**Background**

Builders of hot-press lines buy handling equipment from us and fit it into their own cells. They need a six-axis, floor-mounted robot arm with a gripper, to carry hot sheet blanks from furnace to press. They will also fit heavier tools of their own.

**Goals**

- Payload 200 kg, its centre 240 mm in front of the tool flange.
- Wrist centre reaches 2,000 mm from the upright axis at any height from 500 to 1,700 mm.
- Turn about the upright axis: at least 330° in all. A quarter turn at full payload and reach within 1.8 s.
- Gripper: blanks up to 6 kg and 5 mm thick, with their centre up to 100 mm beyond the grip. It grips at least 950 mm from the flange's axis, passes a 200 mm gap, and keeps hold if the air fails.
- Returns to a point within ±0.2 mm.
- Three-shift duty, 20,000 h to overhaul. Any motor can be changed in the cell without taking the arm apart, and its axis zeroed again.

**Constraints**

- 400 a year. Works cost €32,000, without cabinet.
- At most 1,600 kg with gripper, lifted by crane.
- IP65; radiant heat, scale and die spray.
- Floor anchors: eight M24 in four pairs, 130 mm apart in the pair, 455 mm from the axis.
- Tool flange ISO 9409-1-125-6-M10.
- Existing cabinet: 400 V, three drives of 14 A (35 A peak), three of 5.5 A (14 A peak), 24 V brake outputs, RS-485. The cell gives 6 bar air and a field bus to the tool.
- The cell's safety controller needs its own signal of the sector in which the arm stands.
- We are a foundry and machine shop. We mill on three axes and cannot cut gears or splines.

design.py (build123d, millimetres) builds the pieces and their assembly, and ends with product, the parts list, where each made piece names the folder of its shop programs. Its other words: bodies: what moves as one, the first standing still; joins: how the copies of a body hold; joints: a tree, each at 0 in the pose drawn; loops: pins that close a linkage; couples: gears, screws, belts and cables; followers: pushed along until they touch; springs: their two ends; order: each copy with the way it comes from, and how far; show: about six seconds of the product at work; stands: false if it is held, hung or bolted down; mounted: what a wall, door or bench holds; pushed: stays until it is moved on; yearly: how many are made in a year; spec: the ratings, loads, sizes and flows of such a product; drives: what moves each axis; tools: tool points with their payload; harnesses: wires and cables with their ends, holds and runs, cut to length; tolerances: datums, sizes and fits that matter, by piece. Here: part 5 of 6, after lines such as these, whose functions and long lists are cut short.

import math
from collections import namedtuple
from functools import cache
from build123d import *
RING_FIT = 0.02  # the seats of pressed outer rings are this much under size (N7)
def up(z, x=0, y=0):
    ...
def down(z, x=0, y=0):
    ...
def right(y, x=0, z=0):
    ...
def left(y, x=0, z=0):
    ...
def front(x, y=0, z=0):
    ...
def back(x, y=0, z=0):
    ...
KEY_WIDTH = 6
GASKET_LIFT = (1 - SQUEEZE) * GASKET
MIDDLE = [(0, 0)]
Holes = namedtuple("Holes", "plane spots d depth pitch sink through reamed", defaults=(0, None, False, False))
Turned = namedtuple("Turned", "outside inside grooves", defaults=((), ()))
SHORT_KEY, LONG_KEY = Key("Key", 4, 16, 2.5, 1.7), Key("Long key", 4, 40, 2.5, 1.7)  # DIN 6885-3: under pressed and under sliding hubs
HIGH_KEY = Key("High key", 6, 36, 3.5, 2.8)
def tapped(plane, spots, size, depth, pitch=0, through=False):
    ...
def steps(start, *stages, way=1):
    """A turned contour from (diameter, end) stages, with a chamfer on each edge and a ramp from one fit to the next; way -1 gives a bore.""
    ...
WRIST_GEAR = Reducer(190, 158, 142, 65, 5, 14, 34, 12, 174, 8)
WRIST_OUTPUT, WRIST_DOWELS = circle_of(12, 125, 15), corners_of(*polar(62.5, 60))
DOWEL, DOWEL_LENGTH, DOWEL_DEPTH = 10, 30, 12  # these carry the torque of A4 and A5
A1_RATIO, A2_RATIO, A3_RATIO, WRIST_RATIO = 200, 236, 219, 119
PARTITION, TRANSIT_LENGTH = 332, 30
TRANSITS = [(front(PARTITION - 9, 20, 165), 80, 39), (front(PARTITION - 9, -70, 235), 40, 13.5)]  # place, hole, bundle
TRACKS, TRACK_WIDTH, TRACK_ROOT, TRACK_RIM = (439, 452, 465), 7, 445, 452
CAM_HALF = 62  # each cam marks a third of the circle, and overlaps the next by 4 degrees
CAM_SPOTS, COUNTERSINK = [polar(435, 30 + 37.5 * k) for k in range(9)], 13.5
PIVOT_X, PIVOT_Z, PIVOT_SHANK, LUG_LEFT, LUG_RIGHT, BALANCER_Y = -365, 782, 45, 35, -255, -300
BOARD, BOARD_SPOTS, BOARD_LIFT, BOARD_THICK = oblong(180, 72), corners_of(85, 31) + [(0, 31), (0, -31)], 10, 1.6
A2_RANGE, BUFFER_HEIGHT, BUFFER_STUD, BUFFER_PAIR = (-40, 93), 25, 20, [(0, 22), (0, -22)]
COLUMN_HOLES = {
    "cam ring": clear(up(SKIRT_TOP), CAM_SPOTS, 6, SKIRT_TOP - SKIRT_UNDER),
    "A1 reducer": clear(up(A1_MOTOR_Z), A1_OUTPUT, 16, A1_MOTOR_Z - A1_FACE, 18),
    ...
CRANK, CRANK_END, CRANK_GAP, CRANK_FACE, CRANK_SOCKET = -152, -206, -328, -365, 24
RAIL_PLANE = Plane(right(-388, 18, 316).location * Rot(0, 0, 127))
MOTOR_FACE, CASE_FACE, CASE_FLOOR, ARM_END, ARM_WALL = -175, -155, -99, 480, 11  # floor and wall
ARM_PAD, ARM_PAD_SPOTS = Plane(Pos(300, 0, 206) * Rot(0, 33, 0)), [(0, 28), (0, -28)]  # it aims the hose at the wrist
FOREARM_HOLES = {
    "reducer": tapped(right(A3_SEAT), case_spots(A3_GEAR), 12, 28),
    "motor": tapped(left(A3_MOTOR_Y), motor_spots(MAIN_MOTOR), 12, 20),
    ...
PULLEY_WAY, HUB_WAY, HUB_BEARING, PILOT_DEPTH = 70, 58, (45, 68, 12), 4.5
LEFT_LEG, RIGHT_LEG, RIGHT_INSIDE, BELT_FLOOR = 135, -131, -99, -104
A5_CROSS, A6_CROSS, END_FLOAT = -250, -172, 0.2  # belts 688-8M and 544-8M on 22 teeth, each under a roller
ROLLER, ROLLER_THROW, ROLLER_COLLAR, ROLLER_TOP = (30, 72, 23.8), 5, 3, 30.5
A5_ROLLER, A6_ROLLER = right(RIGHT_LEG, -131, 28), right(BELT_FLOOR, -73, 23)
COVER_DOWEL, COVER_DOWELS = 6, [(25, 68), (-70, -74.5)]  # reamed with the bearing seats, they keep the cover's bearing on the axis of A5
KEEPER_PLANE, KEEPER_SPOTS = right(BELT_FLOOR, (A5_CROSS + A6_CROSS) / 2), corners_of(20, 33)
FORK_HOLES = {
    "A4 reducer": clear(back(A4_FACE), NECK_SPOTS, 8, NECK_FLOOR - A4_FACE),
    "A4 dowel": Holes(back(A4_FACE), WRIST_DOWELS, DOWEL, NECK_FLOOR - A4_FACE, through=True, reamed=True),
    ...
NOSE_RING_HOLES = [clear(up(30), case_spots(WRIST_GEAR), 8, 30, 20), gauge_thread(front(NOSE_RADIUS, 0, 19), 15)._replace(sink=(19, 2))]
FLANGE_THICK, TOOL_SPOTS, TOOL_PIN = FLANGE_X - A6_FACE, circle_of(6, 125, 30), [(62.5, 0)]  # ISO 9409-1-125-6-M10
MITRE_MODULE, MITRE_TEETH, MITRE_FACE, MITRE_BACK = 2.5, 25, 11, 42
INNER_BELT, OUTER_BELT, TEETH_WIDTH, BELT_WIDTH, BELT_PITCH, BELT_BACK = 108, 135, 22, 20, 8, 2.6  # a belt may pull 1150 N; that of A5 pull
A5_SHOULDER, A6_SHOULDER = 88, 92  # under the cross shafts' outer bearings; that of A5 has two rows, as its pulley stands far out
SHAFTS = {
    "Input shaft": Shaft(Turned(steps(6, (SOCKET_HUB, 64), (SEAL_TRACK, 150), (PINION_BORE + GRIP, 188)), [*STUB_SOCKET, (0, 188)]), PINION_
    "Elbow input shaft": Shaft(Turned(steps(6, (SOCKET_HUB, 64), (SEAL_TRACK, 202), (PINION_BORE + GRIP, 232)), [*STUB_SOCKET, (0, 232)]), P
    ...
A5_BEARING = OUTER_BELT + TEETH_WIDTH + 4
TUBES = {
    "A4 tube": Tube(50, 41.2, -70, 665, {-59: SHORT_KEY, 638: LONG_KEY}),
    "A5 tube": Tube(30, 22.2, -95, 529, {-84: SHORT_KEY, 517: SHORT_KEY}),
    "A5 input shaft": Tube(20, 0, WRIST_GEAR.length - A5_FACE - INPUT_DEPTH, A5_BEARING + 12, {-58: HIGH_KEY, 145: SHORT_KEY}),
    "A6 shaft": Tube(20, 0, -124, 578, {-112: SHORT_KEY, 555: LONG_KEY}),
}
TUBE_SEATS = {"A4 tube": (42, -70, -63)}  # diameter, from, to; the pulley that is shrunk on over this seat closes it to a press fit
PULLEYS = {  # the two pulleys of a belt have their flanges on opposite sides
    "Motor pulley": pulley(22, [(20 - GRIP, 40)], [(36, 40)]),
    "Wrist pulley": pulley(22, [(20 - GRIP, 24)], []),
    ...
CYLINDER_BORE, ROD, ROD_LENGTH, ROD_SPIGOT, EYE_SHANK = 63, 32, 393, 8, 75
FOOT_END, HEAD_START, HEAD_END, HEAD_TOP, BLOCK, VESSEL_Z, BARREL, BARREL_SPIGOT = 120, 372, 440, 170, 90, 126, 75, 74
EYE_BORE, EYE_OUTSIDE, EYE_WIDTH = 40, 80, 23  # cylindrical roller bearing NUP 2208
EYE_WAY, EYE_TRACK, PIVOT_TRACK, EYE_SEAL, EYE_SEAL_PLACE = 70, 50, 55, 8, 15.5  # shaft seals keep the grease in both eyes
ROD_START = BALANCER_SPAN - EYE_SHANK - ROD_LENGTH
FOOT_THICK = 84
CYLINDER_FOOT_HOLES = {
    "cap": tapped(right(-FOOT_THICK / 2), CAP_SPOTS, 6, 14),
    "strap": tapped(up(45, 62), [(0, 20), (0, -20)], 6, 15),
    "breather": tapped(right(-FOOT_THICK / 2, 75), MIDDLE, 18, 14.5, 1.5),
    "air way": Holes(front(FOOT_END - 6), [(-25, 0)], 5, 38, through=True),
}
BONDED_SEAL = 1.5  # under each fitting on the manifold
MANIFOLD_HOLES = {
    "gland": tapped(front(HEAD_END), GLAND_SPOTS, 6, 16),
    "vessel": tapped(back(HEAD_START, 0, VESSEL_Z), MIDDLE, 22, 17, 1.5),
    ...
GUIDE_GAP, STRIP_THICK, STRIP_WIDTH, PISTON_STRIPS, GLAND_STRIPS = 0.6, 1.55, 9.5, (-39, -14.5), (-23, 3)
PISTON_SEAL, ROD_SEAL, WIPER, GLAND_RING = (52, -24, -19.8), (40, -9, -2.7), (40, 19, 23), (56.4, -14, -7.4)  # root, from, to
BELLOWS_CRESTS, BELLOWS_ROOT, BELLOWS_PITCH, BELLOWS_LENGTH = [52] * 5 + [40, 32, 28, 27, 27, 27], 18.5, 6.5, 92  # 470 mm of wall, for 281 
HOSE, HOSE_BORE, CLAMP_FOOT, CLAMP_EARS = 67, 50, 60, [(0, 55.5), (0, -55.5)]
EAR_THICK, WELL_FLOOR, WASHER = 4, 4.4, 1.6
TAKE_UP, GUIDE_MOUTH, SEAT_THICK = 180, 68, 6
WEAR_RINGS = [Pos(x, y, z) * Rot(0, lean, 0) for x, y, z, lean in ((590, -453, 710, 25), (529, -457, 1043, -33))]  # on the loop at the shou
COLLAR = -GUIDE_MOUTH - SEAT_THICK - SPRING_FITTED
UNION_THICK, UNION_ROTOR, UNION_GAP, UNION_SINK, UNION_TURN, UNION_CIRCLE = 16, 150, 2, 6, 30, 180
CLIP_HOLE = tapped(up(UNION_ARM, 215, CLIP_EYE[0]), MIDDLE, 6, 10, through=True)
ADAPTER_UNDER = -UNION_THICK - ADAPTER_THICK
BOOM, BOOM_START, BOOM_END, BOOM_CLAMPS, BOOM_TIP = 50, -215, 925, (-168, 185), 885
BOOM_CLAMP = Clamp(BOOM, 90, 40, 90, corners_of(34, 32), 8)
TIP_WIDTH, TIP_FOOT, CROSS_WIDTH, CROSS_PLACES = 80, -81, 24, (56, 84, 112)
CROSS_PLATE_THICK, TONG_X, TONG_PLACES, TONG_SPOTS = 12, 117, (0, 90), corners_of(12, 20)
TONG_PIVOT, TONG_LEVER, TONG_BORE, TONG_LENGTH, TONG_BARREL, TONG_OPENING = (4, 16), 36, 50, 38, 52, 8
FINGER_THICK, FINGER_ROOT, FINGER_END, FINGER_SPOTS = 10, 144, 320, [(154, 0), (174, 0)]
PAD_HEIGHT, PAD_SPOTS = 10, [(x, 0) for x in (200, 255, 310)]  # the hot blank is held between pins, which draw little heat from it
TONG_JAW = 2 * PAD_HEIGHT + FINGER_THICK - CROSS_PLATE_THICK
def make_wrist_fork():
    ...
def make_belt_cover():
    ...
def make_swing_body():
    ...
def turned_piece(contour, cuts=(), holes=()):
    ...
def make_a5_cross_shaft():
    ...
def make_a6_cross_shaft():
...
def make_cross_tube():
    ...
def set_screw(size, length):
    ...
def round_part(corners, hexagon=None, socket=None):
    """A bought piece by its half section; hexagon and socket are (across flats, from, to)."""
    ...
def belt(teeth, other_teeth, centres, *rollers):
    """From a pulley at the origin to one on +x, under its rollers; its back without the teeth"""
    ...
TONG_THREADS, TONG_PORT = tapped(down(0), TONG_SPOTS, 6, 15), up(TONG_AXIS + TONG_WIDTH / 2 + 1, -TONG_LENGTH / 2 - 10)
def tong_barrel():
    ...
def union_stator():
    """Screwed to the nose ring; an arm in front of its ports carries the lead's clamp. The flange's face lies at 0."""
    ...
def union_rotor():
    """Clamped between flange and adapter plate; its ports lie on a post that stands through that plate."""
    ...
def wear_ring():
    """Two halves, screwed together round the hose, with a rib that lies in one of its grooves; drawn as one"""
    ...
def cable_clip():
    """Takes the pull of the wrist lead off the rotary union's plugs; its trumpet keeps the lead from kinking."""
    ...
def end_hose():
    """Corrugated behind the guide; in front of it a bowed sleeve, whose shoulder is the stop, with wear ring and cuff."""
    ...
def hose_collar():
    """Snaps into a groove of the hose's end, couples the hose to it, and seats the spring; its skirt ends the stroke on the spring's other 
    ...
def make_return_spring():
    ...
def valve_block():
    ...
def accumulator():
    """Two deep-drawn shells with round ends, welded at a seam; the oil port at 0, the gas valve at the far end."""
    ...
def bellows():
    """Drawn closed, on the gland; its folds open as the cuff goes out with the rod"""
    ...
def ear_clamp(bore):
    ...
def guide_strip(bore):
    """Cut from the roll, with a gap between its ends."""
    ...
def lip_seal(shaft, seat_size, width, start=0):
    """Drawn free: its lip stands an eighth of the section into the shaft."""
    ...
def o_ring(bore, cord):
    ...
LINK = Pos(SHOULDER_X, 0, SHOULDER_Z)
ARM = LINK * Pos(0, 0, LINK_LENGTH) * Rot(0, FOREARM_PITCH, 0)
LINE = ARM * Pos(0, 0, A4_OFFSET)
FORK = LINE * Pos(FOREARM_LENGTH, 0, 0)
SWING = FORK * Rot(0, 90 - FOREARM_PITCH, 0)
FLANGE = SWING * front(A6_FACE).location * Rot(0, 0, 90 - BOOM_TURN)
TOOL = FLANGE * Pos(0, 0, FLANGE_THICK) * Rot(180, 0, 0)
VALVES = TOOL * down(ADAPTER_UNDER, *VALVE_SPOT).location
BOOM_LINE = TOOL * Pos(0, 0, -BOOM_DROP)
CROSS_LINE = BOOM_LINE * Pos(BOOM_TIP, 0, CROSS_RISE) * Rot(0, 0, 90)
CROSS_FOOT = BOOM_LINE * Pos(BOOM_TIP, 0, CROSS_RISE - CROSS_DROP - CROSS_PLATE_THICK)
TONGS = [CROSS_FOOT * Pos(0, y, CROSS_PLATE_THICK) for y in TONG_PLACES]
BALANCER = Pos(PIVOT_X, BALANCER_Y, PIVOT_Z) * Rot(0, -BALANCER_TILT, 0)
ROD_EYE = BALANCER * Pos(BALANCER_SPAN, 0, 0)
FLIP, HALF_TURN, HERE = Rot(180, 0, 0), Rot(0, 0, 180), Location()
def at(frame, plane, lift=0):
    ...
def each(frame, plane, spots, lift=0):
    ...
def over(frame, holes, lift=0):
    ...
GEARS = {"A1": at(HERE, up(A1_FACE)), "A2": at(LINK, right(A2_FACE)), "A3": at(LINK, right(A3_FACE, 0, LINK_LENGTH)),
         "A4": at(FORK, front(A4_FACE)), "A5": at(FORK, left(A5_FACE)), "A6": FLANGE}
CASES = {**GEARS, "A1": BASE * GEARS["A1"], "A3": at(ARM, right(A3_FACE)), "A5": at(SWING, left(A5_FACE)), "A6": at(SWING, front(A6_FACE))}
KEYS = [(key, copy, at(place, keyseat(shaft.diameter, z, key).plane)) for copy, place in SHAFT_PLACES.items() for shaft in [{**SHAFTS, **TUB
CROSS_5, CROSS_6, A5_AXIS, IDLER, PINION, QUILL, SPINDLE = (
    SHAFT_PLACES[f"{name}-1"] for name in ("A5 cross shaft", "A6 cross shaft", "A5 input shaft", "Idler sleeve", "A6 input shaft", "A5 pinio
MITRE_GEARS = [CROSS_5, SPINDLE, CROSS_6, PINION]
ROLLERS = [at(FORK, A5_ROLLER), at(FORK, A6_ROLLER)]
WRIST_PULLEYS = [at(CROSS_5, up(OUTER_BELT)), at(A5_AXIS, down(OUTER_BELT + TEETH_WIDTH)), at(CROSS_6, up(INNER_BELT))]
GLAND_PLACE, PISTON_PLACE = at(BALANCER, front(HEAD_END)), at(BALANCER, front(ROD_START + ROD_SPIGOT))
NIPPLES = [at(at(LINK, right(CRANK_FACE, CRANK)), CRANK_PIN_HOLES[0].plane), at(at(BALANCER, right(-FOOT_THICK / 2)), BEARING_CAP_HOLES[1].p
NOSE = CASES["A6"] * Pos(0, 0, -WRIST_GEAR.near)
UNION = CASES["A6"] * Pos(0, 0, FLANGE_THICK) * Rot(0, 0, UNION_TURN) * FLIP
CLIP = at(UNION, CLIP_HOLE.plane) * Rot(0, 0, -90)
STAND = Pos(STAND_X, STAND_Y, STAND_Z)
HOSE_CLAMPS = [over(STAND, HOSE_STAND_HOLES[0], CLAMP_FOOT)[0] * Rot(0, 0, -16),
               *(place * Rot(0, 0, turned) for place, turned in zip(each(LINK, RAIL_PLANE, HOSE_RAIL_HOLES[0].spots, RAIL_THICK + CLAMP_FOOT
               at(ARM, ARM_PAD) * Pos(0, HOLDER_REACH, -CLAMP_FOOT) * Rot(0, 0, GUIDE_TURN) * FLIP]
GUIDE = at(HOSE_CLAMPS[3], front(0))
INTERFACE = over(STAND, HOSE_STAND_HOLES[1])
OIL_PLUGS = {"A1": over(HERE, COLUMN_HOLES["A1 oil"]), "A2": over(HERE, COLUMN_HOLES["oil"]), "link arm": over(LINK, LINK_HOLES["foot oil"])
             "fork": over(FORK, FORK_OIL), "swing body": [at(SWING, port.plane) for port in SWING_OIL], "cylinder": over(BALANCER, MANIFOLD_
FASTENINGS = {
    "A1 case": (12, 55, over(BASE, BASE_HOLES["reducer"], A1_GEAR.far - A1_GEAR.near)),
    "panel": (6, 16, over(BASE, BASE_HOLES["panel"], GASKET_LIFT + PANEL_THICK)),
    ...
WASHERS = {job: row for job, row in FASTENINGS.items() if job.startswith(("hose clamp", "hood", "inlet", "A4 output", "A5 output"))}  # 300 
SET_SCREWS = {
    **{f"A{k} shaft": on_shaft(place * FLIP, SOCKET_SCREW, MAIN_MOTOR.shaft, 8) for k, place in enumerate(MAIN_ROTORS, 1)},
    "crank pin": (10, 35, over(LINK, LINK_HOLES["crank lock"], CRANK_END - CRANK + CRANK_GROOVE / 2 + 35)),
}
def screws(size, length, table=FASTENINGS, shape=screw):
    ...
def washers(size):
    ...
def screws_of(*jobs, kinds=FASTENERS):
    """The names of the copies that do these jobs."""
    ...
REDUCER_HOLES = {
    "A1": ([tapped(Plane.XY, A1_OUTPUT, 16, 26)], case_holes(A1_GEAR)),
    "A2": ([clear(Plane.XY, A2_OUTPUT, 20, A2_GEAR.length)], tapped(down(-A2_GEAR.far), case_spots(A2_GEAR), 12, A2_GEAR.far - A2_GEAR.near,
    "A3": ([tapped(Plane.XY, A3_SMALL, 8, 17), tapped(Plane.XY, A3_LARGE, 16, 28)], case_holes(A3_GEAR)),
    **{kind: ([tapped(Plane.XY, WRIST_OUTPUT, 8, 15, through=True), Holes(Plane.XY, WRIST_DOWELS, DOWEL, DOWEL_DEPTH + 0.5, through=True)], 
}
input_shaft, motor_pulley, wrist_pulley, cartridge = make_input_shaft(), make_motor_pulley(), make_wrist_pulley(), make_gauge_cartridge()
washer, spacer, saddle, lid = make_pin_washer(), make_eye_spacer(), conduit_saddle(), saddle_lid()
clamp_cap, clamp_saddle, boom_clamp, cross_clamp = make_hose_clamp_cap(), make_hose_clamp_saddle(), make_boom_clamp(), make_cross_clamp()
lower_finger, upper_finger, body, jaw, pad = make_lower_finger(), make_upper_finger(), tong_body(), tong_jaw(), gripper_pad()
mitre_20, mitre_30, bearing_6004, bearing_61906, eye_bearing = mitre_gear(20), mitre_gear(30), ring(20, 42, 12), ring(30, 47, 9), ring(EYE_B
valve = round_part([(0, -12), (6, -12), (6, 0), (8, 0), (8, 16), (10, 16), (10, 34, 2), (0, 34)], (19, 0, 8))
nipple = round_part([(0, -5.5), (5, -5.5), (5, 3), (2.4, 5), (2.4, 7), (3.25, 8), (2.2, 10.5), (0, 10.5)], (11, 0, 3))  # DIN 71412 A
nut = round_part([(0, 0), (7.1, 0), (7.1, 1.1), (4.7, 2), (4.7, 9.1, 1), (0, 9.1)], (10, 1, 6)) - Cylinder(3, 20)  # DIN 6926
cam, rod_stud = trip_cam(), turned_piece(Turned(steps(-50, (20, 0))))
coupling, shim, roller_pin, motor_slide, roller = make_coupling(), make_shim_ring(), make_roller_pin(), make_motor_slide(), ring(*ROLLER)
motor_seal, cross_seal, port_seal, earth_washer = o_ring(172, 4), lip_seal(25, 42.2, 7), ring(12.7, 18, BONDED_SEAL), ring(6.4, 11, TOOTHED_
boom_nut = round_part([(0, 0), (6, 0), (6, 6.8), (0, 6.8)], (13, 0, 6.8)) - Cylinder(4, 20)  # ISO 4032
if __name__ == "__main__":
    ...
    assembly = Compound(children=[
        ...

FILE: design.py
        at(LINE, back(CASE_FACE - 0.5)) * ring(*HUB_BEARING),  # Bearing 61909-1
        at(LINE, front(-46)) * ring(50, 72, 12),  # Bearing 61910-1
        at(LINE, front(TUBE_SEATS["A4 tube"][1])) * ring(30, 42, 7),  # Bearing 61806-1
        at(LINE, front(ARM_END)) * make_wrist_housing(),  # Wrist housing-1
        CASES["A4"] * Pos(0, 0, -WRIST_GEAR.near) * make_neck_ring(),  # Neck ring-1
        FORK * make_wrist_fork(),  # Wrist fork-1
        *[place * pin for pin in [turned_piece(Turned(steps(0, (DOWEL, DOWEL_LENGTH))), holes=[Holes(up(DOWEL_LENGTH), MIDDLE, 5, 12)])]
          for axis in ("A4", "A5") for place in each(GEARS[axis], up(-DOWEL_DEPTH), WRIST_DOWELS)],  # Wrist dowel
        GEARS["A4"] * make_pinion_cage(),  # Pinion cage-1
        QUILL * make_a5_pinion_quill(),  # A5 pinion quill-1
        QUILL * Pos(0, 0, 47) * ring(35, 72, 27),  # Bearing 3207-1
        QUILL * Pos(0, 0, 131) * ring(20 + RING_FIT, 26, 12),  # Needle bearing-1
        *[place * seal for seal in [lip_seal(20, 26.1, 4)] for place in (QUILL * Pos(0, 0, 143), IDLER * Pos(0, 0, 17))],  # Sleeve seal
        SPINDLE * make_a6_pinion_shaft(),  # A6 pinion shaft-1
        SPINDLE * Pos(0, 0, 46) * ring(20, 37, 9),  # Bearing 61904-1
        at(FORK, KEEPER_PLANE) * make_bearing_keeper(),  # Bearing keeper-1
        at(FORK, left(92, -262)) * round_part([(0, 0), (28, 0), (28, -7), (30.5, -7), (31.6, -5.5), (31.6, -2), (31, 0), (35, 0), (35, 3, 2), (0, 3)]),  # Fork cap-1
        FORK * make_crotch_gasket(),  # Crotch gasket-1
        FORK * make_crotch_cover(),  # Crotch cover-1
        CROSS_5 * make_a5_cross_shaft(),  # A5 cross shaft-1
        CROSS_6 * make_a6_cross_shaft(),  # A6 cross shaft-1
        *[place * Pos(0, 0, 46) * bearing_6004 for place in (CROSS_5, CROSS_6, PINION)],  # Bearing 6004
        CROSS_5 * Pos(0, 0, A5_SHOULDER) * ring(20, 42, 16),  # Bearing 3004-1
        *[place * Pos(0, 0, z) * sealed for sealed in [ring(20, 42, 12)] for place, z in ((CROSS_6, A6_SHOULDER), (A5_AXIS, A5_BEARING))],  # Sealed bearing 6004
        *[place * Pos(0, 0, z - 8) * cross_seal for place, z in ((CROSS_5, A5_SHOULDER), (CROSS_6, A6_SHOULDER))],  # Cross shaft seal
        *[place * Pos(0, 0, z) * shim for place, z in ((CROSS_5, MITRE_BACK), (CROSS_6, MITRE_BACK), (PINION, MITRE_BACK), (A5_AXIS, OUTER_BELT + TEETH_WIDTH))],  # Shim ring
        *[place * mitre_30 for place in (QUILL, IDLER)],  # Tube mitre gear
        *[place * mitre_20 for place in MITRE_GEARS],  # Mitre gear
        *[place * wrist_pulley for place in WRIST_PULLEYS],  # Wrist pulley
        at(IDLER, down(INNER_BELT + TEETH_WIDTH)) * make_idler_pulley(),  # Idler pulley-1
        at(FORK, right(-OUTER_BELT - 1, A5_CROSS)) * belt(22, 22, -A5_CROSS, A5_ROLLER),  # A5 belt-1
        at(FORK, right(-INNER_BELT - 1, A6_CROSS)) * belt(22, 22, -A6_CROSS, A6_ROLLER),  # A6 belt-1
        *[place * roller_pin for place in ROLLERS],  # Roller pin
        *[place * Pos(0, 0, ROLLER_COLLAR) * roller for place in ROLLERS],  # Belt roller
        A5_AXIS * make_a5_input_shaft(),  # A5 input shaft-1
        *[place * pin for pin in [turned_piece(Turned(steps(0, (COVER_DOWEL, 24))))] for place in over(FORK, FORK_HOLES["cover dowel"], -12)],  # Cover dowel
        at(FORK, right(RIGHT_LEG)) * make_belt_cover_gasket(),  # Belt cover gasket-1
        at(FORK, right(RIGHT_LEG), GASKET_LIFT) * make_belt_cover(),  # Belt cover-1
        SWING * make_swing_body(),  # Swing body-1
        GEARS["A5"] * make_centring_plug(),  # Centring plug-1
        IDLER * make_trunnion(),  # Trunnion-1
        A5_AXIS * Pos(0, 0, 87) * ring(100, 125, 13),  # Bearing 61820-1
        *[IDLER * Pos(0, 0, z) * bearing_61906 for z in (48, 95)],  # Bearing 61906
        IDLER * lip_seal(30, 40.2, 7, 87),  # Trunnion seal-1
        IDLER * make_idler_sleeve(),  # Idler sleeve-1
        PINION * make_a6_input_shaft(),  # A6 input shaft-1
        NOSE * make_nose_ring(),  # Nose ring-1
        FLANGE * make_tool_flange(),  # Tool flange-1
        at(HERE, right(LUG_RIGHT, PIVOT_X, PIVOT_Z)) * make_pivot_pin(),  # Pivot pin-1
        *[place * washer for place in (at(HERE, right(LUG_LEFT + 8, PIVOT_X, PIVOT_Z)), at(BALANCER, right(-EYE_WIDTH / 2)))],  # Pin washer
        *[at(frame, right(EYE_WIDTH / 2)) * eye_bearing for frame in (BALANCER, ROD_EYE)],  # Eye bearing
        BALANCER * make_cylinder_foot(),  # Cylinder foot-1
        at(BALANCER, right(-FOOT_THICK / 2)) * make_bearing_cap(),  # Bearing cap-1
        over(BALANCER, CYLINDER_FOOT_HOLES["breather"])[0] * round_part([(0, -12), (9, -12), (9, 0), (17, 0), (17, 3), (0, 3)], (27, 3, 12)),  # Breather-1
        at(BALANCER, front(FOOT_END - 6)) * make_cylinder_barrel(),  # Cylinder barrel-1
        BALANCER * make_manifold(),  # Manifold-1
        GLAND_PLACE * make_rod_gland(),  # Rod gland-1
        GLAND_PLACE * lip_seal(ROD, ROD_SEAL[0], 5.8, ROD_SEAL[2] - 5.8),  # Rod seal-1
        GLAND_PLACE * lip_seal(ROD, WIPER[0], 3.8, WIPER[1]),  # Rod wiper-1
        *[GLAND_PLACE * Pos(0, 0, z) * strip for strip in [guide_strip(ROD)] for z in GLAND_STRIPS],  # Rod guide strip
        GLAND_PLACE * Pos(0, 0, GLAND_RING[1] + 2.6) * o_ring(56, 4),  # Gland O-ring-1
        GLAND_PLACE * Pos(0, 0, GLAND_RING[2] - 1.3) * ring(GLAND_RING[0], CYLINDER_BORE, 1.3),  # Back-up ring-1
        GLAND_PLACE * Pos(0, 0, 19) * bellows(),  # Bellows-1
        GLAND_PLACE * Pos(0, 0, 12 + BELLOWS_LENGTH) * ring(ROD - 0.7, 2 * BELLOWS_ROOT, 7),  # Bellows cuff-1
        GLAND_PLACE * Pos(0, 0, 20) * ear_clamp(59.6),  # Gland ear clamp-1
        GLAND_PLACE * Pos(0, 0, 13 + BELLOWS_LENGTH) * ear_clamp(2 * BELLOWS_ROOT - 0.4),  # Rod ear clamp-1
        over(BALANCER, MANIFOLD_HOLES["vessel"], BONDED_SEAL)[0] * accumulator(),  # Accumulator-1
        BALANCER * make_accumulator_strap(),  # Accumulator strap-1
        over(BALANCER, MANIFOLD_HOLES["gauge"], BONDED_SEAL)[0] * round_part([(0, -12), (6, -12), (6, 10), (34, 10, 3), (34, 38, 2), (30, 38), (30, 35), (0, 35)], (19, 0, 10)),  # Pressure gauge-1
        over(BALANCER, MANIFOLD_HOLES["ports"], BONDED_SEAL)[0] * round_part([(0, -12), (6, -12), (6, 0), (13, 0), (13, 10), (17, 10), (17, 70, 5), (0, 70)], (27, 0, 10)),  # Relief valve-1
        *[place * valve for place in over(BALANCER, MANIFOLD_HOLES["ports"], BONDED_SEAL)[1:]],  # Fill valve
        *[place * port_seal for name in ("gauge", "ports") for place in over(BALANCER, MANIFOLD_HOLES[name])],  # Bonded seal M12
        at(BALANCER, MANIFOLD_HOLES["plug"].plane) * ring(18.7, 24, BONDED_SEAL),  # Bonded seal M18-1
        at(BALANCER, MANIFOLD_HOLES["vessel"].plane) * ring(22.5, 28, BONDED_SEAL),  # Bonded seal M22-1
        PISTON_PLACE * make_piston(),  # Piston-1
        PISTON_PLACE * lip_seal(PISTON_SEAL[0], CYLINDER_BORE + 0.2, 4, PISTON_SEAL[1]),  # Piston seal-1
        *[PISTON_PLACE * Pos(0, 0, z) * strip for strip in [guide_strip(CYLINDER_BORE - 2 * STRIP_THICK)] for z in PISTON_STRIPS],  # Piston guide strip
        at(BALANCER, front(ROD_START)) * make_piston_rod(),  # Piston rod-1
        *[place * rod_stud for place in (at(ROD_EYE, front(20 - EYE_SHANK)), at(BALANCER, back(ROD_START - 20)))],  # Rod stud
        ROD_EYE * make_rod_eye(),  # Rod eye-1
        at(LINK, right(CRANK_FACE, CRANK)) * make_crank_pin(),  # Crank pin-1
        *[place * nipple for place in NIPPLES],  # Grease nipple

        at(ROD_EYE, right(-EYE_SEAL_PLACE)) * lip_seal(EYE_TRACK, EYE_OUTSIDE + 0.2, EYE_SEAL),  # Outer eye seal-1
        at(ROD_EYE, left(EYE_SEAL_PLACE)) * lip_seal(EYE_TRACK, EYE_WAY + 0.2, EYE_SEAL),  # Inner eye seal-1
        at(BALANCER, left(FOOT_THICK / 2 - EYE_SEAL - 1)) * lip_seal(PIVOT_TRACK, EYE_WAY + 0.2, EYE_SEAL),  # Pivot seal-1
        *[at(ROD_EYE, plane) * spacer for plane in (left(EYE_WIDTH / 2), right(-EYE_WIDTH / 2))],  # Eye spacer
        STAND * make_hose_stand(),  # Hose stand-1
        INTERFACE[0] * round_part([(0, -24), (6, -24), (6, -12), (8, -12), (8, 6), (6, 6), (6, 20), (0, 20)], (19, 0, 6)),  # Bus feed-through-1
        INTERFACE[1] * (round_part([(0, -24), (8, -24), (8, 20), (0, 20)], (19, 0, 6)) - Cylinder(3.5, 50)),  # Air union-1
        at(LINK, RAIL_PLANE) * make_hose_rail(),  # Hose rail-1
        at(ARM, ARM_PAD) * make_hose_holder(),  # Hose holder-1
        *[place * FLIP * clamp_saddle for place in HOSE_CLAMPS],  # Hose clamp saddle
        *[place * clamp_cap for place in HOSE_CLAMPS],  # Hose clamp cap
        GUIDE * end_hose(),  # End hose-1
        GUIDE * Pos(0, 0, COLLAR) * hose_collar(),  # Hose collar-1
        GUIDE * Pos(0, 0, COLLAR) * make_return_spring(),  # Return spring-1
        GUIDE * Pos(0, 0, -GUIDE_MOUTH - SEAT_THICK) * ring(HOSE, 112, SEAT_THICK),  # Spring seat-1
        *[place * nut for clamp in HOSE_CLAMPS for place in each(clamp, down(-EAR_THICK), CLAMP_EARS)],  # Clamp nut
        *[place * protector for protector in [wear_ring()] for place in WEAR_RINGS],  # Wear ring
        UNION * union_stator(),  # Rotary union stator-1
        TOOL * union_rotor(),  # Rotary union rotor-1
        at(TOOL, up(ADAPTER_UNDER)) * make_adapter_plate(),  # Adapter plate-1
        at(TOOL, up(-UNION_THICK - 11, *TOOL_PIN[0])) * turned_piece(Turned(steps(0, (10, 40)))),  # Tool dowel-1
        CLIP * cable_clip(),  # Cable clip-1
        VALVES * valve_block(),  # Valve block-1
        at(BOOM_LINE, front(BOOM_START)) * make_boom(),  # Boom-1
        *[BOOM_LINE * Pos(x, 0, 0) * HALF_TURN * boom_clamp for x in BOOM_CLAMPS],  # Boom clamp
        *[place * boom_nut for x in BOOM_CLAMPS for place in each(BOOM_LINE, down(-BOOM_CLAMP.height, x), BOOM_CLAMP.spots)],  # Boom nut
        CROSS_LINE * make_tip_clamp(),  # Tip clamp-1
        at(CROSS_LINE, front(-TIP_WIDTH / 2)) * make_cross_tube(),  # Cross tube-1
        *[CROSS_LINE * Pos(x, 0, 0) * cross_clamp for x in CROSS_PLACES],  # Cross clamp
        CROSS_FOOT * make_cross_plate(),  # Cross plate-1
        *[tong * Pos(0, 0, -CROSS_PLATE_THICK - FINGER_THICK) * lower_finger for tong in TONGS],  # Lower finger
        *[tong * Pos(TONG_X, 0, 0) * body for tong in TONGS],  # Tong cylinder
        *[tong * Pos(TONG_X, 0, 0) * barrel for barrel in [tong_barrel()] for tong in TONGS],  # Tong barrel
        *[tong * Pos(TONG_X, 0, 0) * jaw for tong in TONGS],  # Tong jaw
        *[tong * Pos(0, 0, TONG_JAW - FINGER_THICK) * upper_finger for tong in TONGS],  # Upper finger
        *[place * pad for face in (up(-CROSS_PLATE_THICK), down(TONG_JAW - FINGER_THICK)) for tong in TONGS for place in each(tong, face, PAD_SPOTS)],  # Gripper pad
        *screws(3, 6),  # Screw M3x6
        *screws(4, 10),  # Screw M4x10
        *screws(4, 12),  # Screw M4x12
        *screws(5, 16),  # Screw M5x16
        *screws(5, 20),  # Screw M5x20
        *screws(5, 50),  # Screw M5x50
        *screws(5, 60),  # Screw M5x60
        *screws(6, 12),  # Screw M6x12
        *screws(6, 16),  # Screw M6x16
        *screws(6, 20),  # Screw M6x20
        *screws(6, 25),  # Screw M6x25
        *screws(6, 35),  # Screw M6x35
        *screws(6, 50),  # Screw M6x50
        *screws(6, 60),  # Screw M6x60
        *screws(8, 16),  # Screw M8x16
        *screws(8, 20),  # Screw M8x20
        *screws(8, 25),  # Screw M8x25
        *screws(8, 30),  # Screw M8x30
        *screws(8, 35),  # Screw M8x35
        *screws(8, 40),  # Screw M8x40
        *screws(8, 45),  # Screw M8x45
        *screws(8, 50),  # Screw M8x50
        *screws(8, 110),  # Screw M8x110
        *screws(10, 30),  # Screw M10x30
        *screws(10, 40),  # Screw M10x40
        *screws(10, 45),  # Screw M10x45
        *screws(12, 30),  # Screw M12x30
        *screws(12, 55),  # Screw M12x55
        *screws(16, 30),  # Screw M16x30
        *screws(16, 55),  # Screw M16x55
        *screws(16, 260),  # Screw M16x260
        *screws(20, 160),  # Screw M20x160
        *screws(8, 8, SET_SCREWS, set_screw),  # Set screw M8x8
        *screws(10, 35, SET_SCREWS, set_screw),  # Set screw M10x35
        *washers(6),  # Washer M6
        *washers(8),  # Washer M8
    ])


# ================================================================ product
def copies(name, *numbers):
    return [f"{name}-{k}" for k in numbers or (1,)]


def ones(*names):
    return [f"{name}-1" for name in names]


def keys_of(*shafts):
    return [f"{key.name}-{sum(other == key for other, _, _ in KEYS[:k])}" for k, (key, shaft, _) in enumerate(KEYS, 1) if shaft in shafts]


def plugs_of(*rooms):
    return [f"Oil plug-{k}" for k, room in enumerate((room for room, places in OIL_PLUGS.items() for _ in places), 1) if room in rooms]


def gauge(axis):
    return [f"Gauge cartridge-{axis}", f"Feeler pin-{axis}"]


def earth(k):
    return [f"Earth washer-{k}", f"Earth screw-{k}"]


def point(frame, x=0, y=0, z=0):
    return [round(v, 3) for v in (frame * Pos(x, y, z)).position]


def way(frame, x=0, y=0, z=0):
    return [round(v, 6) for v in ((frame * Pos(x, y, z)).position - frame.position).normalized()]


def threads(*groups):
    return [{"male": False, "d": h.d, "pitch": h.pitch, "from": point(place), "to": point(place, z=-h.depth)} for h in groups if h.pitch for place in over(HERE, h)]


def stud(diameter, pitch, length):
    return [{"male": True, "d": diameter, "pitch": pitch, "from": [0, 0, 0], "to": [0, 0, -length]}]


def motor(axis):
    """The standing parts of an axis's motor, and its rotor."""
    kind, k = ("Main", axis) if axis < 4 else ("Wrist", axis - 3)
    standing = [f"{kind} motor {part}-{k}" for part in ("case", "stator", "front bearing", "rear bearing", "brake", "resolver", *["seal"] * (axis < 4))]
    return standing + copies(f"{kind} motor socket", 2 * k - 1, 2 * k), [f"{kind} motor rotor-{k}"]


def reducer(axis):
    """An axis's reducer: what goes with its case, with its carrier, and its input."""
    kind, k = (f"A{axis}", 1) if axis < 5 else ("Wrist", axis - 4)
    case = [f"{kind} reducer {part}-{k}" for part in ("case", "seal", "front bearing", "rear bearing")] + ["A4 reducer input seal-1"] * (axis == 4)
    carrier = [f"{kind} reducer {part}-{k}" for part in ("carrier", "front disc", "rear disc")] + copies(f"{kind} reducer crank", 1, 2, 3) * (axis < 4)
    return case, carrier, [f"{kind} reducer input-{k}"]


STATOR, ROTOR = ({axis: motor(axis)[k] for axis in range(1, 7)} for k in range(2))
CASE, CARRIER, INPUT = ({axis: reducer(axis)[k] for axis in range(1, 7)} for k in range(3))
ORANGE, BLACK = "#e8700f paint", "black paint"
RUBBER, FKM, STEEL = {"material": "rubber NBR", "finish": "black rubber"}, {"material": "rubber FKM", "finish": "black rubber"}, {"material": "steel", "finish": "steel"}
MADE = {
    ("ductile iron", BLACK): ["Base frame"],
    ("ductile iron", ORANGE): ["Rotating column", "Link arm"],
    ("aluminium A356", ORANGE): ["Forearm", "Wrist housing", "Wrist fork", "Swing body", "Resolver box", "Belt cover"],
    ("aluminium 6061-T6", ORANGE): ["Motor plate", "Neck ring", "Nose ring", "Centring plug"],
    ("aluminium 6061-T6", "aluminium"): ["Adapter plate", "Boom", "Cross tube", "Cross plate", "Cross clamp"],
    ("aluminium 6061-T6", BLACK): ["Bearing cap", "Switch riser"],
    ("aluminium 7075-T6", "aluminium"): list(PULLEYS)[2:],
    ("aluminium 6063-T6", "aluminium"): ["Boom clamp", "Tip clamp"],
    ("aluminium 6063-T6", BLACK): ["Cam ring"],
    ("alloy steel 42CrMo4", "steel"): [*list(SHAFTS)[:-1], *list(PULLEYS)[:2], "Coupling", "Tube coupling", "Shim ring", "Roller pin", "Trunnion", "Pivot pin", "Eye spacer"],
    ("case-hardening steel 16MnCr5", "steel"): ["A6 pinion shaft"],
    ("alloy steel 42CrMo4", "blackened steel"): ["Tool flange", "Pin washer", "Crank pin", "Rod eye"],
    ("ductile iron", "blackened steel"): ["Rod gland"],
    ("ductile iron", "steel"): ["Piston", "Pinion cage"],
    ("hardened shaft steel", "chrome"): ["Piston rod"],
    ("hardened shaft steel", "steel"): list(TUBES),
    ("stainless steel 303", "stainless steel"): ["Gauge cartridge"],
    ("stainless steel 304", "stainless steel"): ["Lower finger", "Upper finger"],
    ("structural steel S355", BLACK): ["Cylinder foot", "Cylinder barrel", "Manifold"],
    ("mild steel S235", BLACK): ["Connector panel", "Service cover", "Accumulator strap", "Hose stand"],
    ("mild steel S235", "dark grey paint"): ["Switch shelf"],
    ("structural steel S355", "zinc steel"): ["Upper guard stay", "Lower guard stay", "Bearing keeper", "Motor slide", "Trailing stop", "Stop keeper"],
    ("structural steel S355", ORANGE): ["Hose rail", "Hose holder"],
    ("mild steel S235", ORANGE): ["Board hatch", "Crotch cover", "Belt lid"],
    ("rubber NBR", "black rubber"): [*GASKETS, "Crotch gasket"],
    ("HDPE", "#38383c plastic"): ["Motor guard"],
    ("TPE", "#26262a plastic"): ["Window cover"],
    ("PA12", ORANGE): ["Conduit flange"],
    ("PA6-GF30", ORANGE): ["Cable hood"],
    ("spring steel", "blackened steel"): ["Return spring"],
    ("PA6-GF30", "#26262a plastic"): ["Hose clamp cap", "Hose clamp saddle"],
    ("FR4", "green plastic"): ["Resolver board"],
}
PIECES = {name: {"folder": name.lower().replace(" ", "_"), "material": material, "finish": finish} for (material, finish), names in MADE.items() for name in names}
PIECES["Gauge cartridge"]["threads"] = [{"male": True, "d": 10, "pitch": 1.5, "from": [0, 0, -3], "to": [0, 0, -11]}]
for name, holes in (("Rotating column", (COLUMN_HOLES["A1 gauge"], COLUMN_HOLES["A2 gauge"])), ("Forearm", [FOREARM_HOLES["gauge"]]), ("Wrist fork", (FORK_HOLES["A4 gauge"], FORK_HOLES["A5 gauge"])),
                    ("Nose ring", NOSE_RING_HOLES)):
    PIECES[name]["threads"] = threads(*holes)
PIECES.update({f"Screw M{size}x{length}": {"bought": f"ISO4762 M{size}x{length}", "finish": "blackened steel"} for size, length, _ in FASTENINGS.values()})
PIECES.update({f"Set screw M{size}x{length}": {"bought": f"ISO4026 M{size}x{length}", "finish": "blackened steel"} for size, length, _ in SET_SCREWS.values()})
PIECES.update({f"Washer M{size}": {"bought": f"ISO7089 M{size}", "finish": "blackened steel"} for size, _, _ in WASHERS.values()})
for name in ("Screw M8x50", "Screw M16x55", "Screw M8x35", "Screw M8x40"):  # painted over with the arm
    PIECES[name]["finish"] = ORANGE
for kind, title, grams in (
        ("Main", "AC servo motor 400 V 5.7 kW 27 Nm and 14 A at 2000 rpm, top speed 3400 rpm, with 24 V brake, resolver and oil-tight shaft seal", (8200, 9800, 300, 250, 2400, 250, 5600, 90)),
        ("Wrist", "AC servo motor 400 V 2.5 kW 8 Nm and 5.5 A at 3000 rpm, top speed 4500 rpm, with 24 V brake and resolver", (2700, 3300, 180, 150, 900, 220, 1900, 90))):
    for part, mass, finish in zip(("case", "stator", "front bearing", "rear bearing", "brake", "resolver", "rotor", "socket"), grams, (BLACK, "copper", *["steel"] * 5, "zinc steel")):
        PIECES[f"{kind} motor {part}"] = {"bought": title, "finish": finish, "grams": mass}
PIECES["Main motor seal"] = {"bought": PIECES["Main motor case"]["bought"], **FKM}
for kind, title in (("A1", f"compact cycloidal reducer size 700, {A1_RATIO}:1, 7000 Nm"), ("A2", f"cycloidal reducer size 700, {A2_RATIO}:1, 6860 Nm"),
                    ("A3", f"cycloidal reducer size 380, {A3_RATIO}:1, 3720 Nm"), ("A4", f"hollow cycloidal reducer size 30 with sealed input, {WRIST_RATIO}:1, 1050 Nm"),
                    ("Wrist", f"cycloidal reducer size 30, {WRIST_RATIO}:1, 1050 Nm")):
    for part in ("case", "seal", "front bearing", "rear bearing", "carrier", "front disc", "rear disc", "input", *{"A4": ["input seal"], "Wrist": []}.get(kind, ["crank"])):
        PIECES[f"{kind} reducer {part}"] = {"bought": title, **(FKM if part.endswith("seal") else STEEL)}
    PIECES[f"{kind} reducer case"].update(finish=ORANGE if kind in ("A4", "Wrist") else "blackened steel", threads=threads(REDUCER_HOLES[kind][1]))
    PIECES[f"{kind} reducer carrier"]["threads"] = threads(*REDUCER_HOLES[kind][0])
PIECES.update({
    "Motor inlet": {"bought": "heavy-duty bulkhead connector size 24 B, 500 V, IP65, its frame with leading earth contact and six modules: 3 of 3 poles 40 A, 2 of 6 poles 16 A, 1 of 12 poles 10 A", "finish": "grey paint", "grams": 320},
    "Earth bar": {"bought": "brass earth bar with 12 screw terminals to 10 mm2", "material": "brass", "finish": "brass"},
    "Signal inlet": {"bought": "M23 panel socket 17 poles, M20x1 thread", "finish": "zinc steel", "grams": 50, "threads": stud(20, 1, 14)},
    "Air inlet": {"bought": "push-in bulkhead air fitting 10 mm, M12x1", "finish": "brass", "grams": 20, "threads": stud(12, 1, 16)},
    "Bus feed-through": {"bought": "M12 panel feed-through 4 poles, 60 V 4 A, IP67, M16x1.5", "finish": "zinc steel", "grams": 35, "threads": stud(16, 1.5, 12)},
    "Air union": {"bought": "push-in bulkhead union 10 mm, M16x1.5", "finish": "brass", "grams": 40, "threads": stud(16, 1.5, 24)},
    **{name: {"bought": "inductive three-track position switch, range 5 mm, 24 V 0.2 A, with gland", "finish": finish, "grams": grams}
       for name, finish, grams in (("Position switch", "#4a403e paint", 318), ("Switch gland", "light grey plastic", 12))},
    "Trip cam": {"bought": f"curved clamp-in trip cam for a 7 mm track, root radius {TRACK_ROOT}, {2 * CAM_HALF} degrees long", **STEEL},
    "Conduit saddle": {"bought": "open screw-on support for corrugated conduit NW 48", "material": "PA6", "finish": "black plastic"},
    "Saddle lid": {"bought": "snap-on lid for conduit support NW 48", "material": "PA6", "finish": "black plastic"},
    "Cable gland": {"bought": "EMC cable gland M12x1.5 IP68, for screened cable 3 to 6.5", "material": "brass", "finish": "zinc steel", "threads": stud(12, 1.5, 8)},
    "Earth screw": {"bought": "ISO4762 M6x12", "finish": "zinc steel"},
    "Bonding screw": {"bought": "ISO4762 M8x16", "finish": "zinc steel"},
    "Cam ring screw": {"bought": "ISO10642 M6x30", "finish": "blackened steel"},
    "Rating plate": {"bought": "self-adhesive anodised rating plate 88 x 62 x 0.5", "material": "aluminium", "finish": "aluminium"},
    "Hatch vent": {"bought": "pressure-equalising membrane vent M12x1, IP67", "finish": "light grey plastic", "grams": 6, "threads": stud(12, 1, 6)},
    **{name: {"bought": f"toothed contact washer DIN 6798 A {size}", "material": "steel", "finish": "zinc steel"} for name, size in (("Earth washer", 6.4), ("Bonding washer", 8.4))},
    "Board post": {"bought": "hexagon spacer M3x10 male-female", "material": "brass", "finish": "brass", "threads": stud(3, 0.5, 4) + threads(tapped(up(BOARD_LIFT), MIDDLE, 3, 6.5))},
    "Eye bolt": {"bought": "eye bolt DIN 580 M20", **STEEL, "threads": stud(20, 2.5, 30)},  # 1200 kg each, on the upright legs of a lifting frame
    "Stop buffer": {"bought": "polyurethane stop buffer 40 x 25, 95 Shore A, M10 stud", "finish": "black plastic", "grams": 70, "threads": stud(10, 1.5, BUFFER_STUD)},
    "Wrist buffer": {"bought": "polyurethane stop buffer 25 x 10, 70 Shore D, M6 stud", "finish": "black plastic", "grams": 14, "threads": stud(6, 1, 10)},
    "A1 buffer": {"bought": "cast polyurethane buffer segment 59 x 52 x 236, 95 Shore A", "material": "TPU", "finish": "black plastic"},
    **{name: {"bought": f"split press seal {hole} x {TRANSIT_LENGTH}, IP68, with a hole for each cable", **RUBBER} for name, (_, hole, _) in zip(("Cable transit", "Switch transit"), TRANSITS)},
    "Feeler pin": {"bought": "sprung feeler pin in a knurled 4 mm press-in sleeve, stroke 7", "material": "stainless steel 303", "finish": "stainless steel"},
    "Oil plug": {"bought": "magnetic screw plug DIN 908 M18x1.5, thread coated with sealant", **STEEL, "threads": stud(18, 1.5, 12)},
    "Drain tube": {"bought": "capped oil drain extension M18x1.5 x 180, thread coated with sealant", "material": "steel", "finish": "blackened steel", "threads": stud(18, 1.5, 18)},
    "Breather": {"bought": "breather plug M18x1.5", "material": "brass", "finish": "brass", "threads": stud(18, 1.5, 12)},
    "Motor O-ring": {"bought": "ORING 172x4"},
    "Gland O-ring": {"bought": "ORING 56x4"},
    "Back-up ring": {"bought": "back-up ring 56.4x63x1.3, NBR 90 Shore", **RUBBER},
    **{name: {"bought": f"radial shaft seal DIN 3760 A {size} FKM", **FKM} for name, size in (("Shaft seal", "35x47x7"), ("Quill seal", "35x50x7"), ("Cross shaft seal", "25x42x7"), ("Trunnion seal", "30x40x7"))},
    **{name: {"bought": f"radial shaft seal DIN 3760 AS {size} NBR", **RUBBER} for name, size in (("Outer eye seal", "50x80x8"), ("Inner eye seal", "50x70x8"), ("Pivot seal", "55x70x8"))},
    "Grease nipple": {"bought": "grease nipple DIN 71412 A M10x1", "material": "steel", "finish": "zinc steel", "threads": stud(10, 1, 5.5)},
    "Sleeve seal": {"bought": "radial shaft seal G 20x26x4", **RUBBER},
    "Rod seal": {"bought": "hydraulic rod seal 32x40x5.8, 400 bar", "material": "TPU", "finish": "black rubber"},
    "Rod wiper": {"bought": "hydraulic wiper 32x40x3.8", **RUBBER},
    "Piston seal": {"bought": "hydraulic piston seal 63x52x4 with energiser, 400 bar", "material": "TPU", "finish": "black rubber"},
    **{f"{name} guide strip": {"bought": f"PTFE-bronze guide strip 9.5x1.55, cut for {size} mm", "material": "PTFE", "finish": "bronze", "flexible": True} for name, size in (("Piston", CYLINDER_BORE), ("Rod", ROD))},
    **{f"Bonded seal M{size}": {"bought": f"bonded sealing washer M{size}, steel with NBR lip", "material": "steel", "finish": "zinc steel"} for size in (12, 18, 22)},
    "Forearm cap": {"bought": "sealing cap 90", **RUBBER},
    "Fork cap": {"bought": "sealing cap 62", **RUBBER},
    "Base grommet": {"bought": "split cable grommet 24/17", **RUBBER},
    "Forearm grommet": {"bought": "split cable grommet 50/44", **RUBBER},
    **{name: {"bought": "rod bellows 32/56 with 11 folds and breather holes, 92 closed, 330 open", **RUBBER} for name in ("Bellows", "Bellows cuff")},
    **{f"{name} ear clamp": {"bought": f"one-ear hose clamp {size} x 5", "material": "stainless steel 304", "finish": "stainless steel"} for name, size in (("Gland", 60), ("Rod", 37))},
    **{key.name: {"bought": f"parallel key DIN 6885 A {KEY_WIDTH}x{key.height}x{key.length}", **STEEL} for key in (SHORT_KEY, LONG_KEY, HIGH_KEY)},
    "Plate dowel": {"bought": "ISO2338 8x24"},  # dowels are m6 in H7, drawn at their nominal size
    "Tool dowel": {"bought": "ISO2338 10x40"},
    "Cover dowel": {"bought": "ISO2338 6x24"},
    "Wrist dowel": {"bought": "hardened pull dowel ISO 8735 10x30", **STEEL},
    "Boom nut": {"bought": "ISO4032 M8", "finish": "zinc steel"},
    "Rivet nut": {"bought": "flush blind rivet nut M5, grip 4", "material": "steel", "finish": "zinc steel", "set": True, "threads": threads(tapped(up(-6), MIDDLE, 5, 8))},
    "Rod stud": {"bought": "ROD M20x50"},  # class 10.9, set with thread locker
    "Clamp nut": {"bought": "flange lock nut DIN 6926 M6", "material": "steel", "finish": "zinc steel", "threads": threads(tapped(up(9.1), MIDDLE, 6, 9.1))},
    **{name: {"bought": f"high-performance toothed belt HTD {length}-8M-{BELT_WIDTH} CXP", **RUBBER} for name, length in (("Arm belt", 552), ("A5 belt", 688), ("A6 belt", 544))},
    "Bearing 6004": {"bought": "BEARING 6004"},
    "Sealed bearing 6004": {"bought": "sealed ball bearing 6004-2RS, greased for life", **STEEL, "grams": 69},
    "Bearing 3004": {"bought": "sealed double-row angular contact ball bearing 3004-2RS, greased for life", **STEEL, "grams": 90},
    "Bearing 3207": {"bought": "double-row angular contact ball bearing 3207", **STEEL, "grams": 440},
    "Bearing 61904": {"bought": "ball bearing 61904", **STEEL, "grams": 38},
    "Needle bearing": {"bought": "drawn cup needle bearing HK 2012", **STEEL, "grams": 14},
    "Belt roller": {"bought": "sealed track roller bearing LR5206-X-2RS with cylindrical tread", **STEEL, "grams": 510},
    **{f"Bearing {number}": {"bought": f"sealed ball bearing {number}-2RS", **STEEL, "grams": grams} for number, grams in ((61910, 130), (61806, 26), (61909, 130), (61820, 310), (61906, 45))},
    "Eye bearing": {"bought": "cylindrical roller bearing NUP 2208", **STEEL, "grams": 520},
    "Mitre gear": {"bought": "hardened and ground mitre gear m2.5 z25, bore 20", **STEEL},  # the bores of gears and reducer inputs are ordered ground to their fit, IT6
    "Tube mitre gear": {"bought": "hardened and ground mitre gear m2.5 z25, bore 30", **STEEL},
    "Accumulator": {"bought": "diaphragm accumulator 3.5 l 250 bar, M22x1.5", "material": "steel", "finish": BLACK, "threads": stud(22, 1.5, 16)},
    "Pressure gauge": {"bought": "pressure gauge 63 mm 250 bar, back entry M12x1.5", "finish": "stainless steel", "grams": 180, "threads": stud(12, 1.5, 12)},
    "Relief valve": {"bought": "pressure relief valve 250 bar M12x1.5", "finish": "zinc steel", "grams": 300, "threads": stud(12, 1.5, 12)},
    "Fill valve": {"bought": "test and fill coupling M12x1.5 with cap", "finish": "zinc steel", "grams": 70, "threads": stud(12, 1.5, 12)},
    "Cable clip": {"bought": "screw-on split cable clamp 21 with trumpet, M6", "material": "nylon PA66", "finish": "black plastic", "grams": 24},
    "End hose": {"bought": "corrugated polyurethane dress hose NW 50 x 800, with end sleeve, wear ring and cable cuff", "finish": "#26262a plastic", "grams": 700},
    "Hose collar": {"bought": "push-in hose coupling NW 50 with spring holder", "material": "PA6", "finish": "#26262a plastic"},
    "Spring seat": {"bought": "spring seat ring for dress hose NW 50", "material": "PA6", "finish": "#26262a plastic"},
    "Valve block": {"bought": "field bus valve block with two 3/2 solenoid valves, 24 V 4 W, 8 bar", "finish": "aluminium", "grams": 280},
    "Wear ring": {"bought": "split polyurethane wear ring for dress hose NW 50, with its two screws", "material": "TPU", "finish": "#38383c plastic"},
    **{f"Rotary union {part}": {"bought": "flat rotary union for flange ISO 9409-1-125, with one air passage 8 bar and a slip ring of 4 poles 60 V 2 A", "finish": BLACK, "grams": grams, "threads": threads(*holes)}
       for part, grams, holes in (("stator", 800, [CLIP_HOLE]), ("rotor", 1900, []))},
    "Gripper pad": {"bought": "hardened gripper pin 7 x 10, M6 stud", "material": "steel", "finish": "blackened steel", "threads": stud(6, 1, FINGER_THICK)},
    **{f"Tong {part}": {"bought": f"angular gripper: air cylinder {TONG_BORE} on the {TONG_LEVER} mm arm of one swinging jaw, spring closed 30 Nm, 6 bar", "finish": finish, "grams": grams, "threads": threads(*holes)}
       for part, finish, grams, holes in (("cylinder", "#4d7a45 paint", 330, [TONG_THREADS]), ("barrel", "aluminium", 300, []), ("jaw", "steel", 180, []))},
})


def hose_clamp(k):
    return [f"Hose clamp saddle-{k}", f"Hose clamp cap-{k}", *copies("Clamp nut", 2 * k - 1, 2 * k), *screws_of(f"hose clamp {k}", f"hose clamp foot {k}")]


BOARD_POSTS, GLANDS, DOWELS, BOOM_NUTS, CAM_SCREWS = (
    copies(name, *range(1, count + 1)) for name, count in (("Board post", len(BOARD_SPOTS)), ("Cable gland", 7), ("Wrist dowel", 8), ("Boom nut", 8), ("Cam ring screw", len(CAM_SPOTS))))
PADS = [[f"Gripper pad-{len(PAD_SPOTS) * finger + k + 1}" for k in range(len(PAD_SPOTS))] for finger in range(4)]
BODIES = {
    "base": ["Base frame-1"],
    "trailing stop": ["Trailing stop-1"],
    "column": [*ones("Rotating column", "Cam ring", "Resolver box", "Hatch gasket", "Board hatch", "Resolver board", "Pivot pin", "Hose stand", "Bus feed-through", "Air union"), *BOARD_POSTS, *GLANDS, *copies("Eye bolt", 1, 2, 3), *copies("Stop buffer", 1, 2, 3, 4),
               *gauge(1), *gauge(2), *earth(2), *CAM_SCREWS, *ones("Cable hood", "Rating plate", "Hatch vent"), *plugs_of("A1", "A2"), *copies("Trip cam", 1, 2, 3), *copies("Conduit saddle", 2, 3), *copies("Saddle lid", 2, 3), *copies("Motor O-ring", 1, 2), *copies("Pin washer", 1, 2),
               *STATOR[1], *STATOR[2], *CARRIER[1], *CASE[2], *hose_clamp(1), "Wear ring-1",  # a wear ring rides on the hose, and is counted with the link that it moves least against
               *screws_of("roof saddle", "skirt saddle", "hood", "A1 output", "A1 motor", "A2 motor", "A2 case", "hatch", "board", "stand", "pivot draw", "pivot end")],
    "link arm": [*ones("Link arm", "Window cover", "Crank pin", "Grease nipple", "Hose rail"), *copies("Eye spacer", 1, 2), *earth(3), *plugs_of("link arm"), "Conduit saddle-4", "Saddle lid-4", *CARRIER[2], *CARRIER[3], *hose_clamp(2), *hose_clamp(3), "Wear ring-2",
                 *screws_of("A2 output", "A3 small", "A3 large", "link saddle", "rail", "crank pin")],
    "forearm": [*ones("Forearm", "Forearm cap", "Conduit flange", "Motor plate", "Motor guard", "Shaft seal", "Bearing 61910", "Wrist housing", "Neck ring", "Hose holder"), *copies("Plate dowel", 1, 2),
                *ones("Upper guard stay", "Lower guard stay", "Forearm grommet"), *copies("Rivet nut", 1, 2, 3, 4), *(copy for name in ("Motor slide", "Belt lid gasket", "Belt lid") for copy in copies(name, 1, 2)), *plugs_of("forearm"), *copies("Stop buffer", 5, 6), *gauge(3), *earth(4), *ones("Spring seat", "Return spring"), "Motor O-ring-3",
                *STATOR[3], *STATOR[4], *STATOR[5], *STATOR[6], *CASE[3], *CASE[4], *hose_clamp(4),
                *screws_of("A3 case", "A3 motor", "motor plate", "A4 motor", "A5 motor", "A6 motor", "belt draw", "belt lid", "wrist housing", "A4 case", "inlet", "holder", "stay", "guard")],
    "fork": [*ones("Wrist fork", "Pinion cage", "Bearing 3004", "Bearing 3207", "Bearing 61904", "Fork cap", "Crotch gasket", "Crotch cover", "A5 belt", "A6 belt", "Belt cover gasket", "Belt cover", "Centring plug", "Bearing 61820", "Bearing keeper"),
             *(copy for name in ("Bearing 6004", "Sealed bearing 6004", "Cover dowel", "Cross shaft seal", "Roller pin", "Belt roller", "Wrist buffer") for copy in copies(name, 1, 2)), *DOWELS,
             *gauge(4), *gauge(5), *plugs_of("fork"), *CARRIER[4], *CARRIER[5], *screws_of("A4 output", "crotch", "A5 output", "belt cover", "keeper", "A5 roller", "A6 roller")],
    "swing body": [*ones("Swing body", "Trunnion", "Trunnion seal", "Nose ring", "Rotary union stator", "Cable clip"), *copies("Bearing 61906", 1, 2), "Bearing 6004-3", *gauge(6), *plugs_of("swing body"), *CASE[5], *CASE[6],
                   *screws_of("A5 case", "trunnion", "A6 case", "union", "clip")],
    "flange": [*ones("Tool flange", "Rotary union rotor", "Adapter plate", "Tool dowel", "Valve block", "Boom", "Tip clamp", "Cross plate", "Cross tube"), *copies("Cross clamp", 1, 2, 3), *BOOM_NUTS,
               *(copy for name in ("Boom clamp", "Lower finger", "Tong cylinder", "Tong barrel") for copy in copies(name, 1, 2)), *PADS[0], *PADS[1], *CARRIER[6],
               *screws_of("flange", "adapter", "valves", "boom", "boom tip", "cross tube", "tong clamp", "cross plate", "tong")],
    "hose end": ones("End hose", "Hose collar"),
    "right tong": ["Tong jaw-1", "Upper finger-1", *PADS[2], *screws_of("right finger")],
    "left tong": ["Tong jaw-2", "Upper finger-2", *PADS[3], *screws_of("left finger")],
    "cylinder": [*ones("Cylinder foot", "Eye bearing", "Bearing cap", "Breather", "Cylinder barrel", "Manifold", "Rod gland", "Rod seal", "Rod wiper", "Gland O-ring", "Back-up ring", "Bellows", "Gland ear clamp", "Accumulator",
                       "Accumulator strap", "Pressure gauge", "Relief valve", "Bonded seal M18", "Bonded seal M22", "Pivot seal"), "Grease nipple-2", *copies("Bonded seal M12", 1, 2, 3, 4), *copies("Fill valve", 1, 2), *copies("Rod guide strip", 1, 2),
                 *plugs_of("cylinder"), *screws_of("bearing cap", "gland", "strap")],
    "piston rod": [*ones("Piston rod", "Piston", "Piston seal", "Rod stud", "Rod eye", "Outer eye seal", "Inner eye seal", "Bellows cuff", "Rod ear clamp"), "Rod stud-2", "Eye bearing-2", *copies("Piston guide strip", 1, 2)],
    "A1 rotor": ["Input shaft-1", *ROTOR[1], *INPUT[1]],
    "A2 rotor": ["Input shaft-2", *ROTOR[2], *INPUT[2]],
    "A3 rotor": ["Elbow input shaft-1", *ROTOR[3], *INPUT[3]],
    "A4 rotor": [*ROTOR[4], "Motor pulley-1"],
    "A4 tube": [*ones("A4 tube", "A4 pulley", "Bearing 61806"), *INPUT[4]],
    "A5 rotor": [*ROTOR[5], "Motor pulley-2"],
    "A5 tube": ones("A5 tube", "A5 pulley", "Tube coupling"),
    "A5 cross shaft": ones("A5 cross shaft", "Mitre gear", "Shim ring", "Wrist pulley"),
    "A5 input": ["A5 input shaft-1", "Wrist pulley-2", "Shim ring-4", *INPUT[5]],
    "A6 rotor": ["A6 shaft-1", "Coupling-1"],
    "A6 cross shaft": ["A6 cross shaft-1", "Mitre gear-3", "Shim ring-2", "Wrist pulley-3"],
    "A6 idler": ["Idler sleeve-1", "Idler pulley-1", "Tube mitre gear-2", "Sleeve seal-2"],
    "A6 input": ["A6 input shaft-1", "Mitre gear-4", "Shim ring-3", *INPUT[6]],
}
SPINDLES = list(BODIES)[list(BODIES).index("A1 rotor"):]
SLIDING = ("Main motor rotor", "A4 reducer input", "Wrist reducer input", "Shim ring")  # these slide on, so that motors and reducers can be changed
LOCKED_BY = {f"A{axis} rotor": [f"A{axis} shaft"] for axis in (1, 2, 3)}
JOINS = [[hub, BODIES[name][0], "press"] for name in SPINDLES for hub in BODIES[name][1:] if not hub.startswith(SLIDING)]
BODIES["A4 tube"] += ["Quill seal-1"]
BODIES["A5 tube"] += ones("Bearing 61909", "A5 pinion quill", "Tube mitre gear", "Needle bearing", "Sleeve seal")
BODIES["A6 rotor"] += ["A6 pinion shaft-1", "Mitre gear-2", "Coupling-2", *ROTOR[6]]
for name in SPINDLES:
    BODIES[name] += keys_of(*BODIES[name]) + screws_of(*LOCKED_BY.get(name, ()))
BODIES["forearm"] += copies("Arm belt", 1, 2)
JOINS += [[a, b, "press"] for a, b in (
    ones("Base grommet", "Base frame"), ones("Forearm grommet", "Forearm"), ones("Forearm cap", "Forearm"), ones("Fork cap", "Wrist fork"), ones("Shaft seal", "Forearm"), ones("Centring plug", "Wrist fork"),
    ones("Tool dowel", "Tool flange"), ones("Plate dowel", "Forearm"), ("Plate dowel-2", "Forearm-1"), ("Eye bearing-2", "Rod eye-1"), ones("Quill seal", "A4 reducer input"), ones("Piston seal", "Piston"),
    ones("Bearing 61910", "Forearm"), ones("Bearing 61909", "A5 pulley"), ("Sealed bearing 6004-2", "Belt cover-1"), ("Bearing 6004-3", "Swing body-1"), ("Coupling-2", "A6 pinion shaft-1"), ("Mitre gear-2", "A6 pinion shaft-1"),
    *((copy, "A5 pinion quill-1") for copy in ones("Tube mitre gear", "Needle bearing", "Sleeve seal")), *((copy, "Pinion cage-1") for copy in ones("Bearing 3207", "Bearing 61904")),
    *((copy, "Wrist fork-1") for copy in [*ones("Pinion cage", "Bearing 61820", "Bearing 3004", "Sealed bearing 6004"), *(copy for name in ("Bearing 6004", "Cross shaft seal", "Cover dowel") for copy in copies(name, 1, 2)), *DOWELS]),
    ones("Outer eye seal", "Rod eye"), ones("Inner eye seal", "Rod eye"), ones("Pivot seal", "Cylinder foot"),
    *((copy, "Trunnion-1") for copy in [*copies("Bearing 61906", 1, 2), "Trunnion seal-1"]), *((f"Belt roller-{k}", f"Roller pin-{k}") for k in (1, 2)),
    *((copy, "Base frame-1") for copy in [*copies("A1 buffer", 1, 2), *ones("Cable transit", "Switch transit")]), *(gauge(axis)[::-1] for axis in range(1, 7)))]
JOINS += [[*ones(a, b), "clamp"] for a, b in (("Bellows", "Rod gland"), ("Gland ear clamp", "Bellows"), ("Bellows cuff", "Piston rod"), ("Rod ear clamp", "Bellows cuff"))]
JOINS += [[f"Saddle lid-{k}", f"Conduit saddle-{k}", "snap"] for k in (1, 2, 3, 4)]
JOINS += [["Cylinder barrel-1", block, "weld"] for block in ones("Cylinder foot", "Manifold")]  # MAG fillet all round
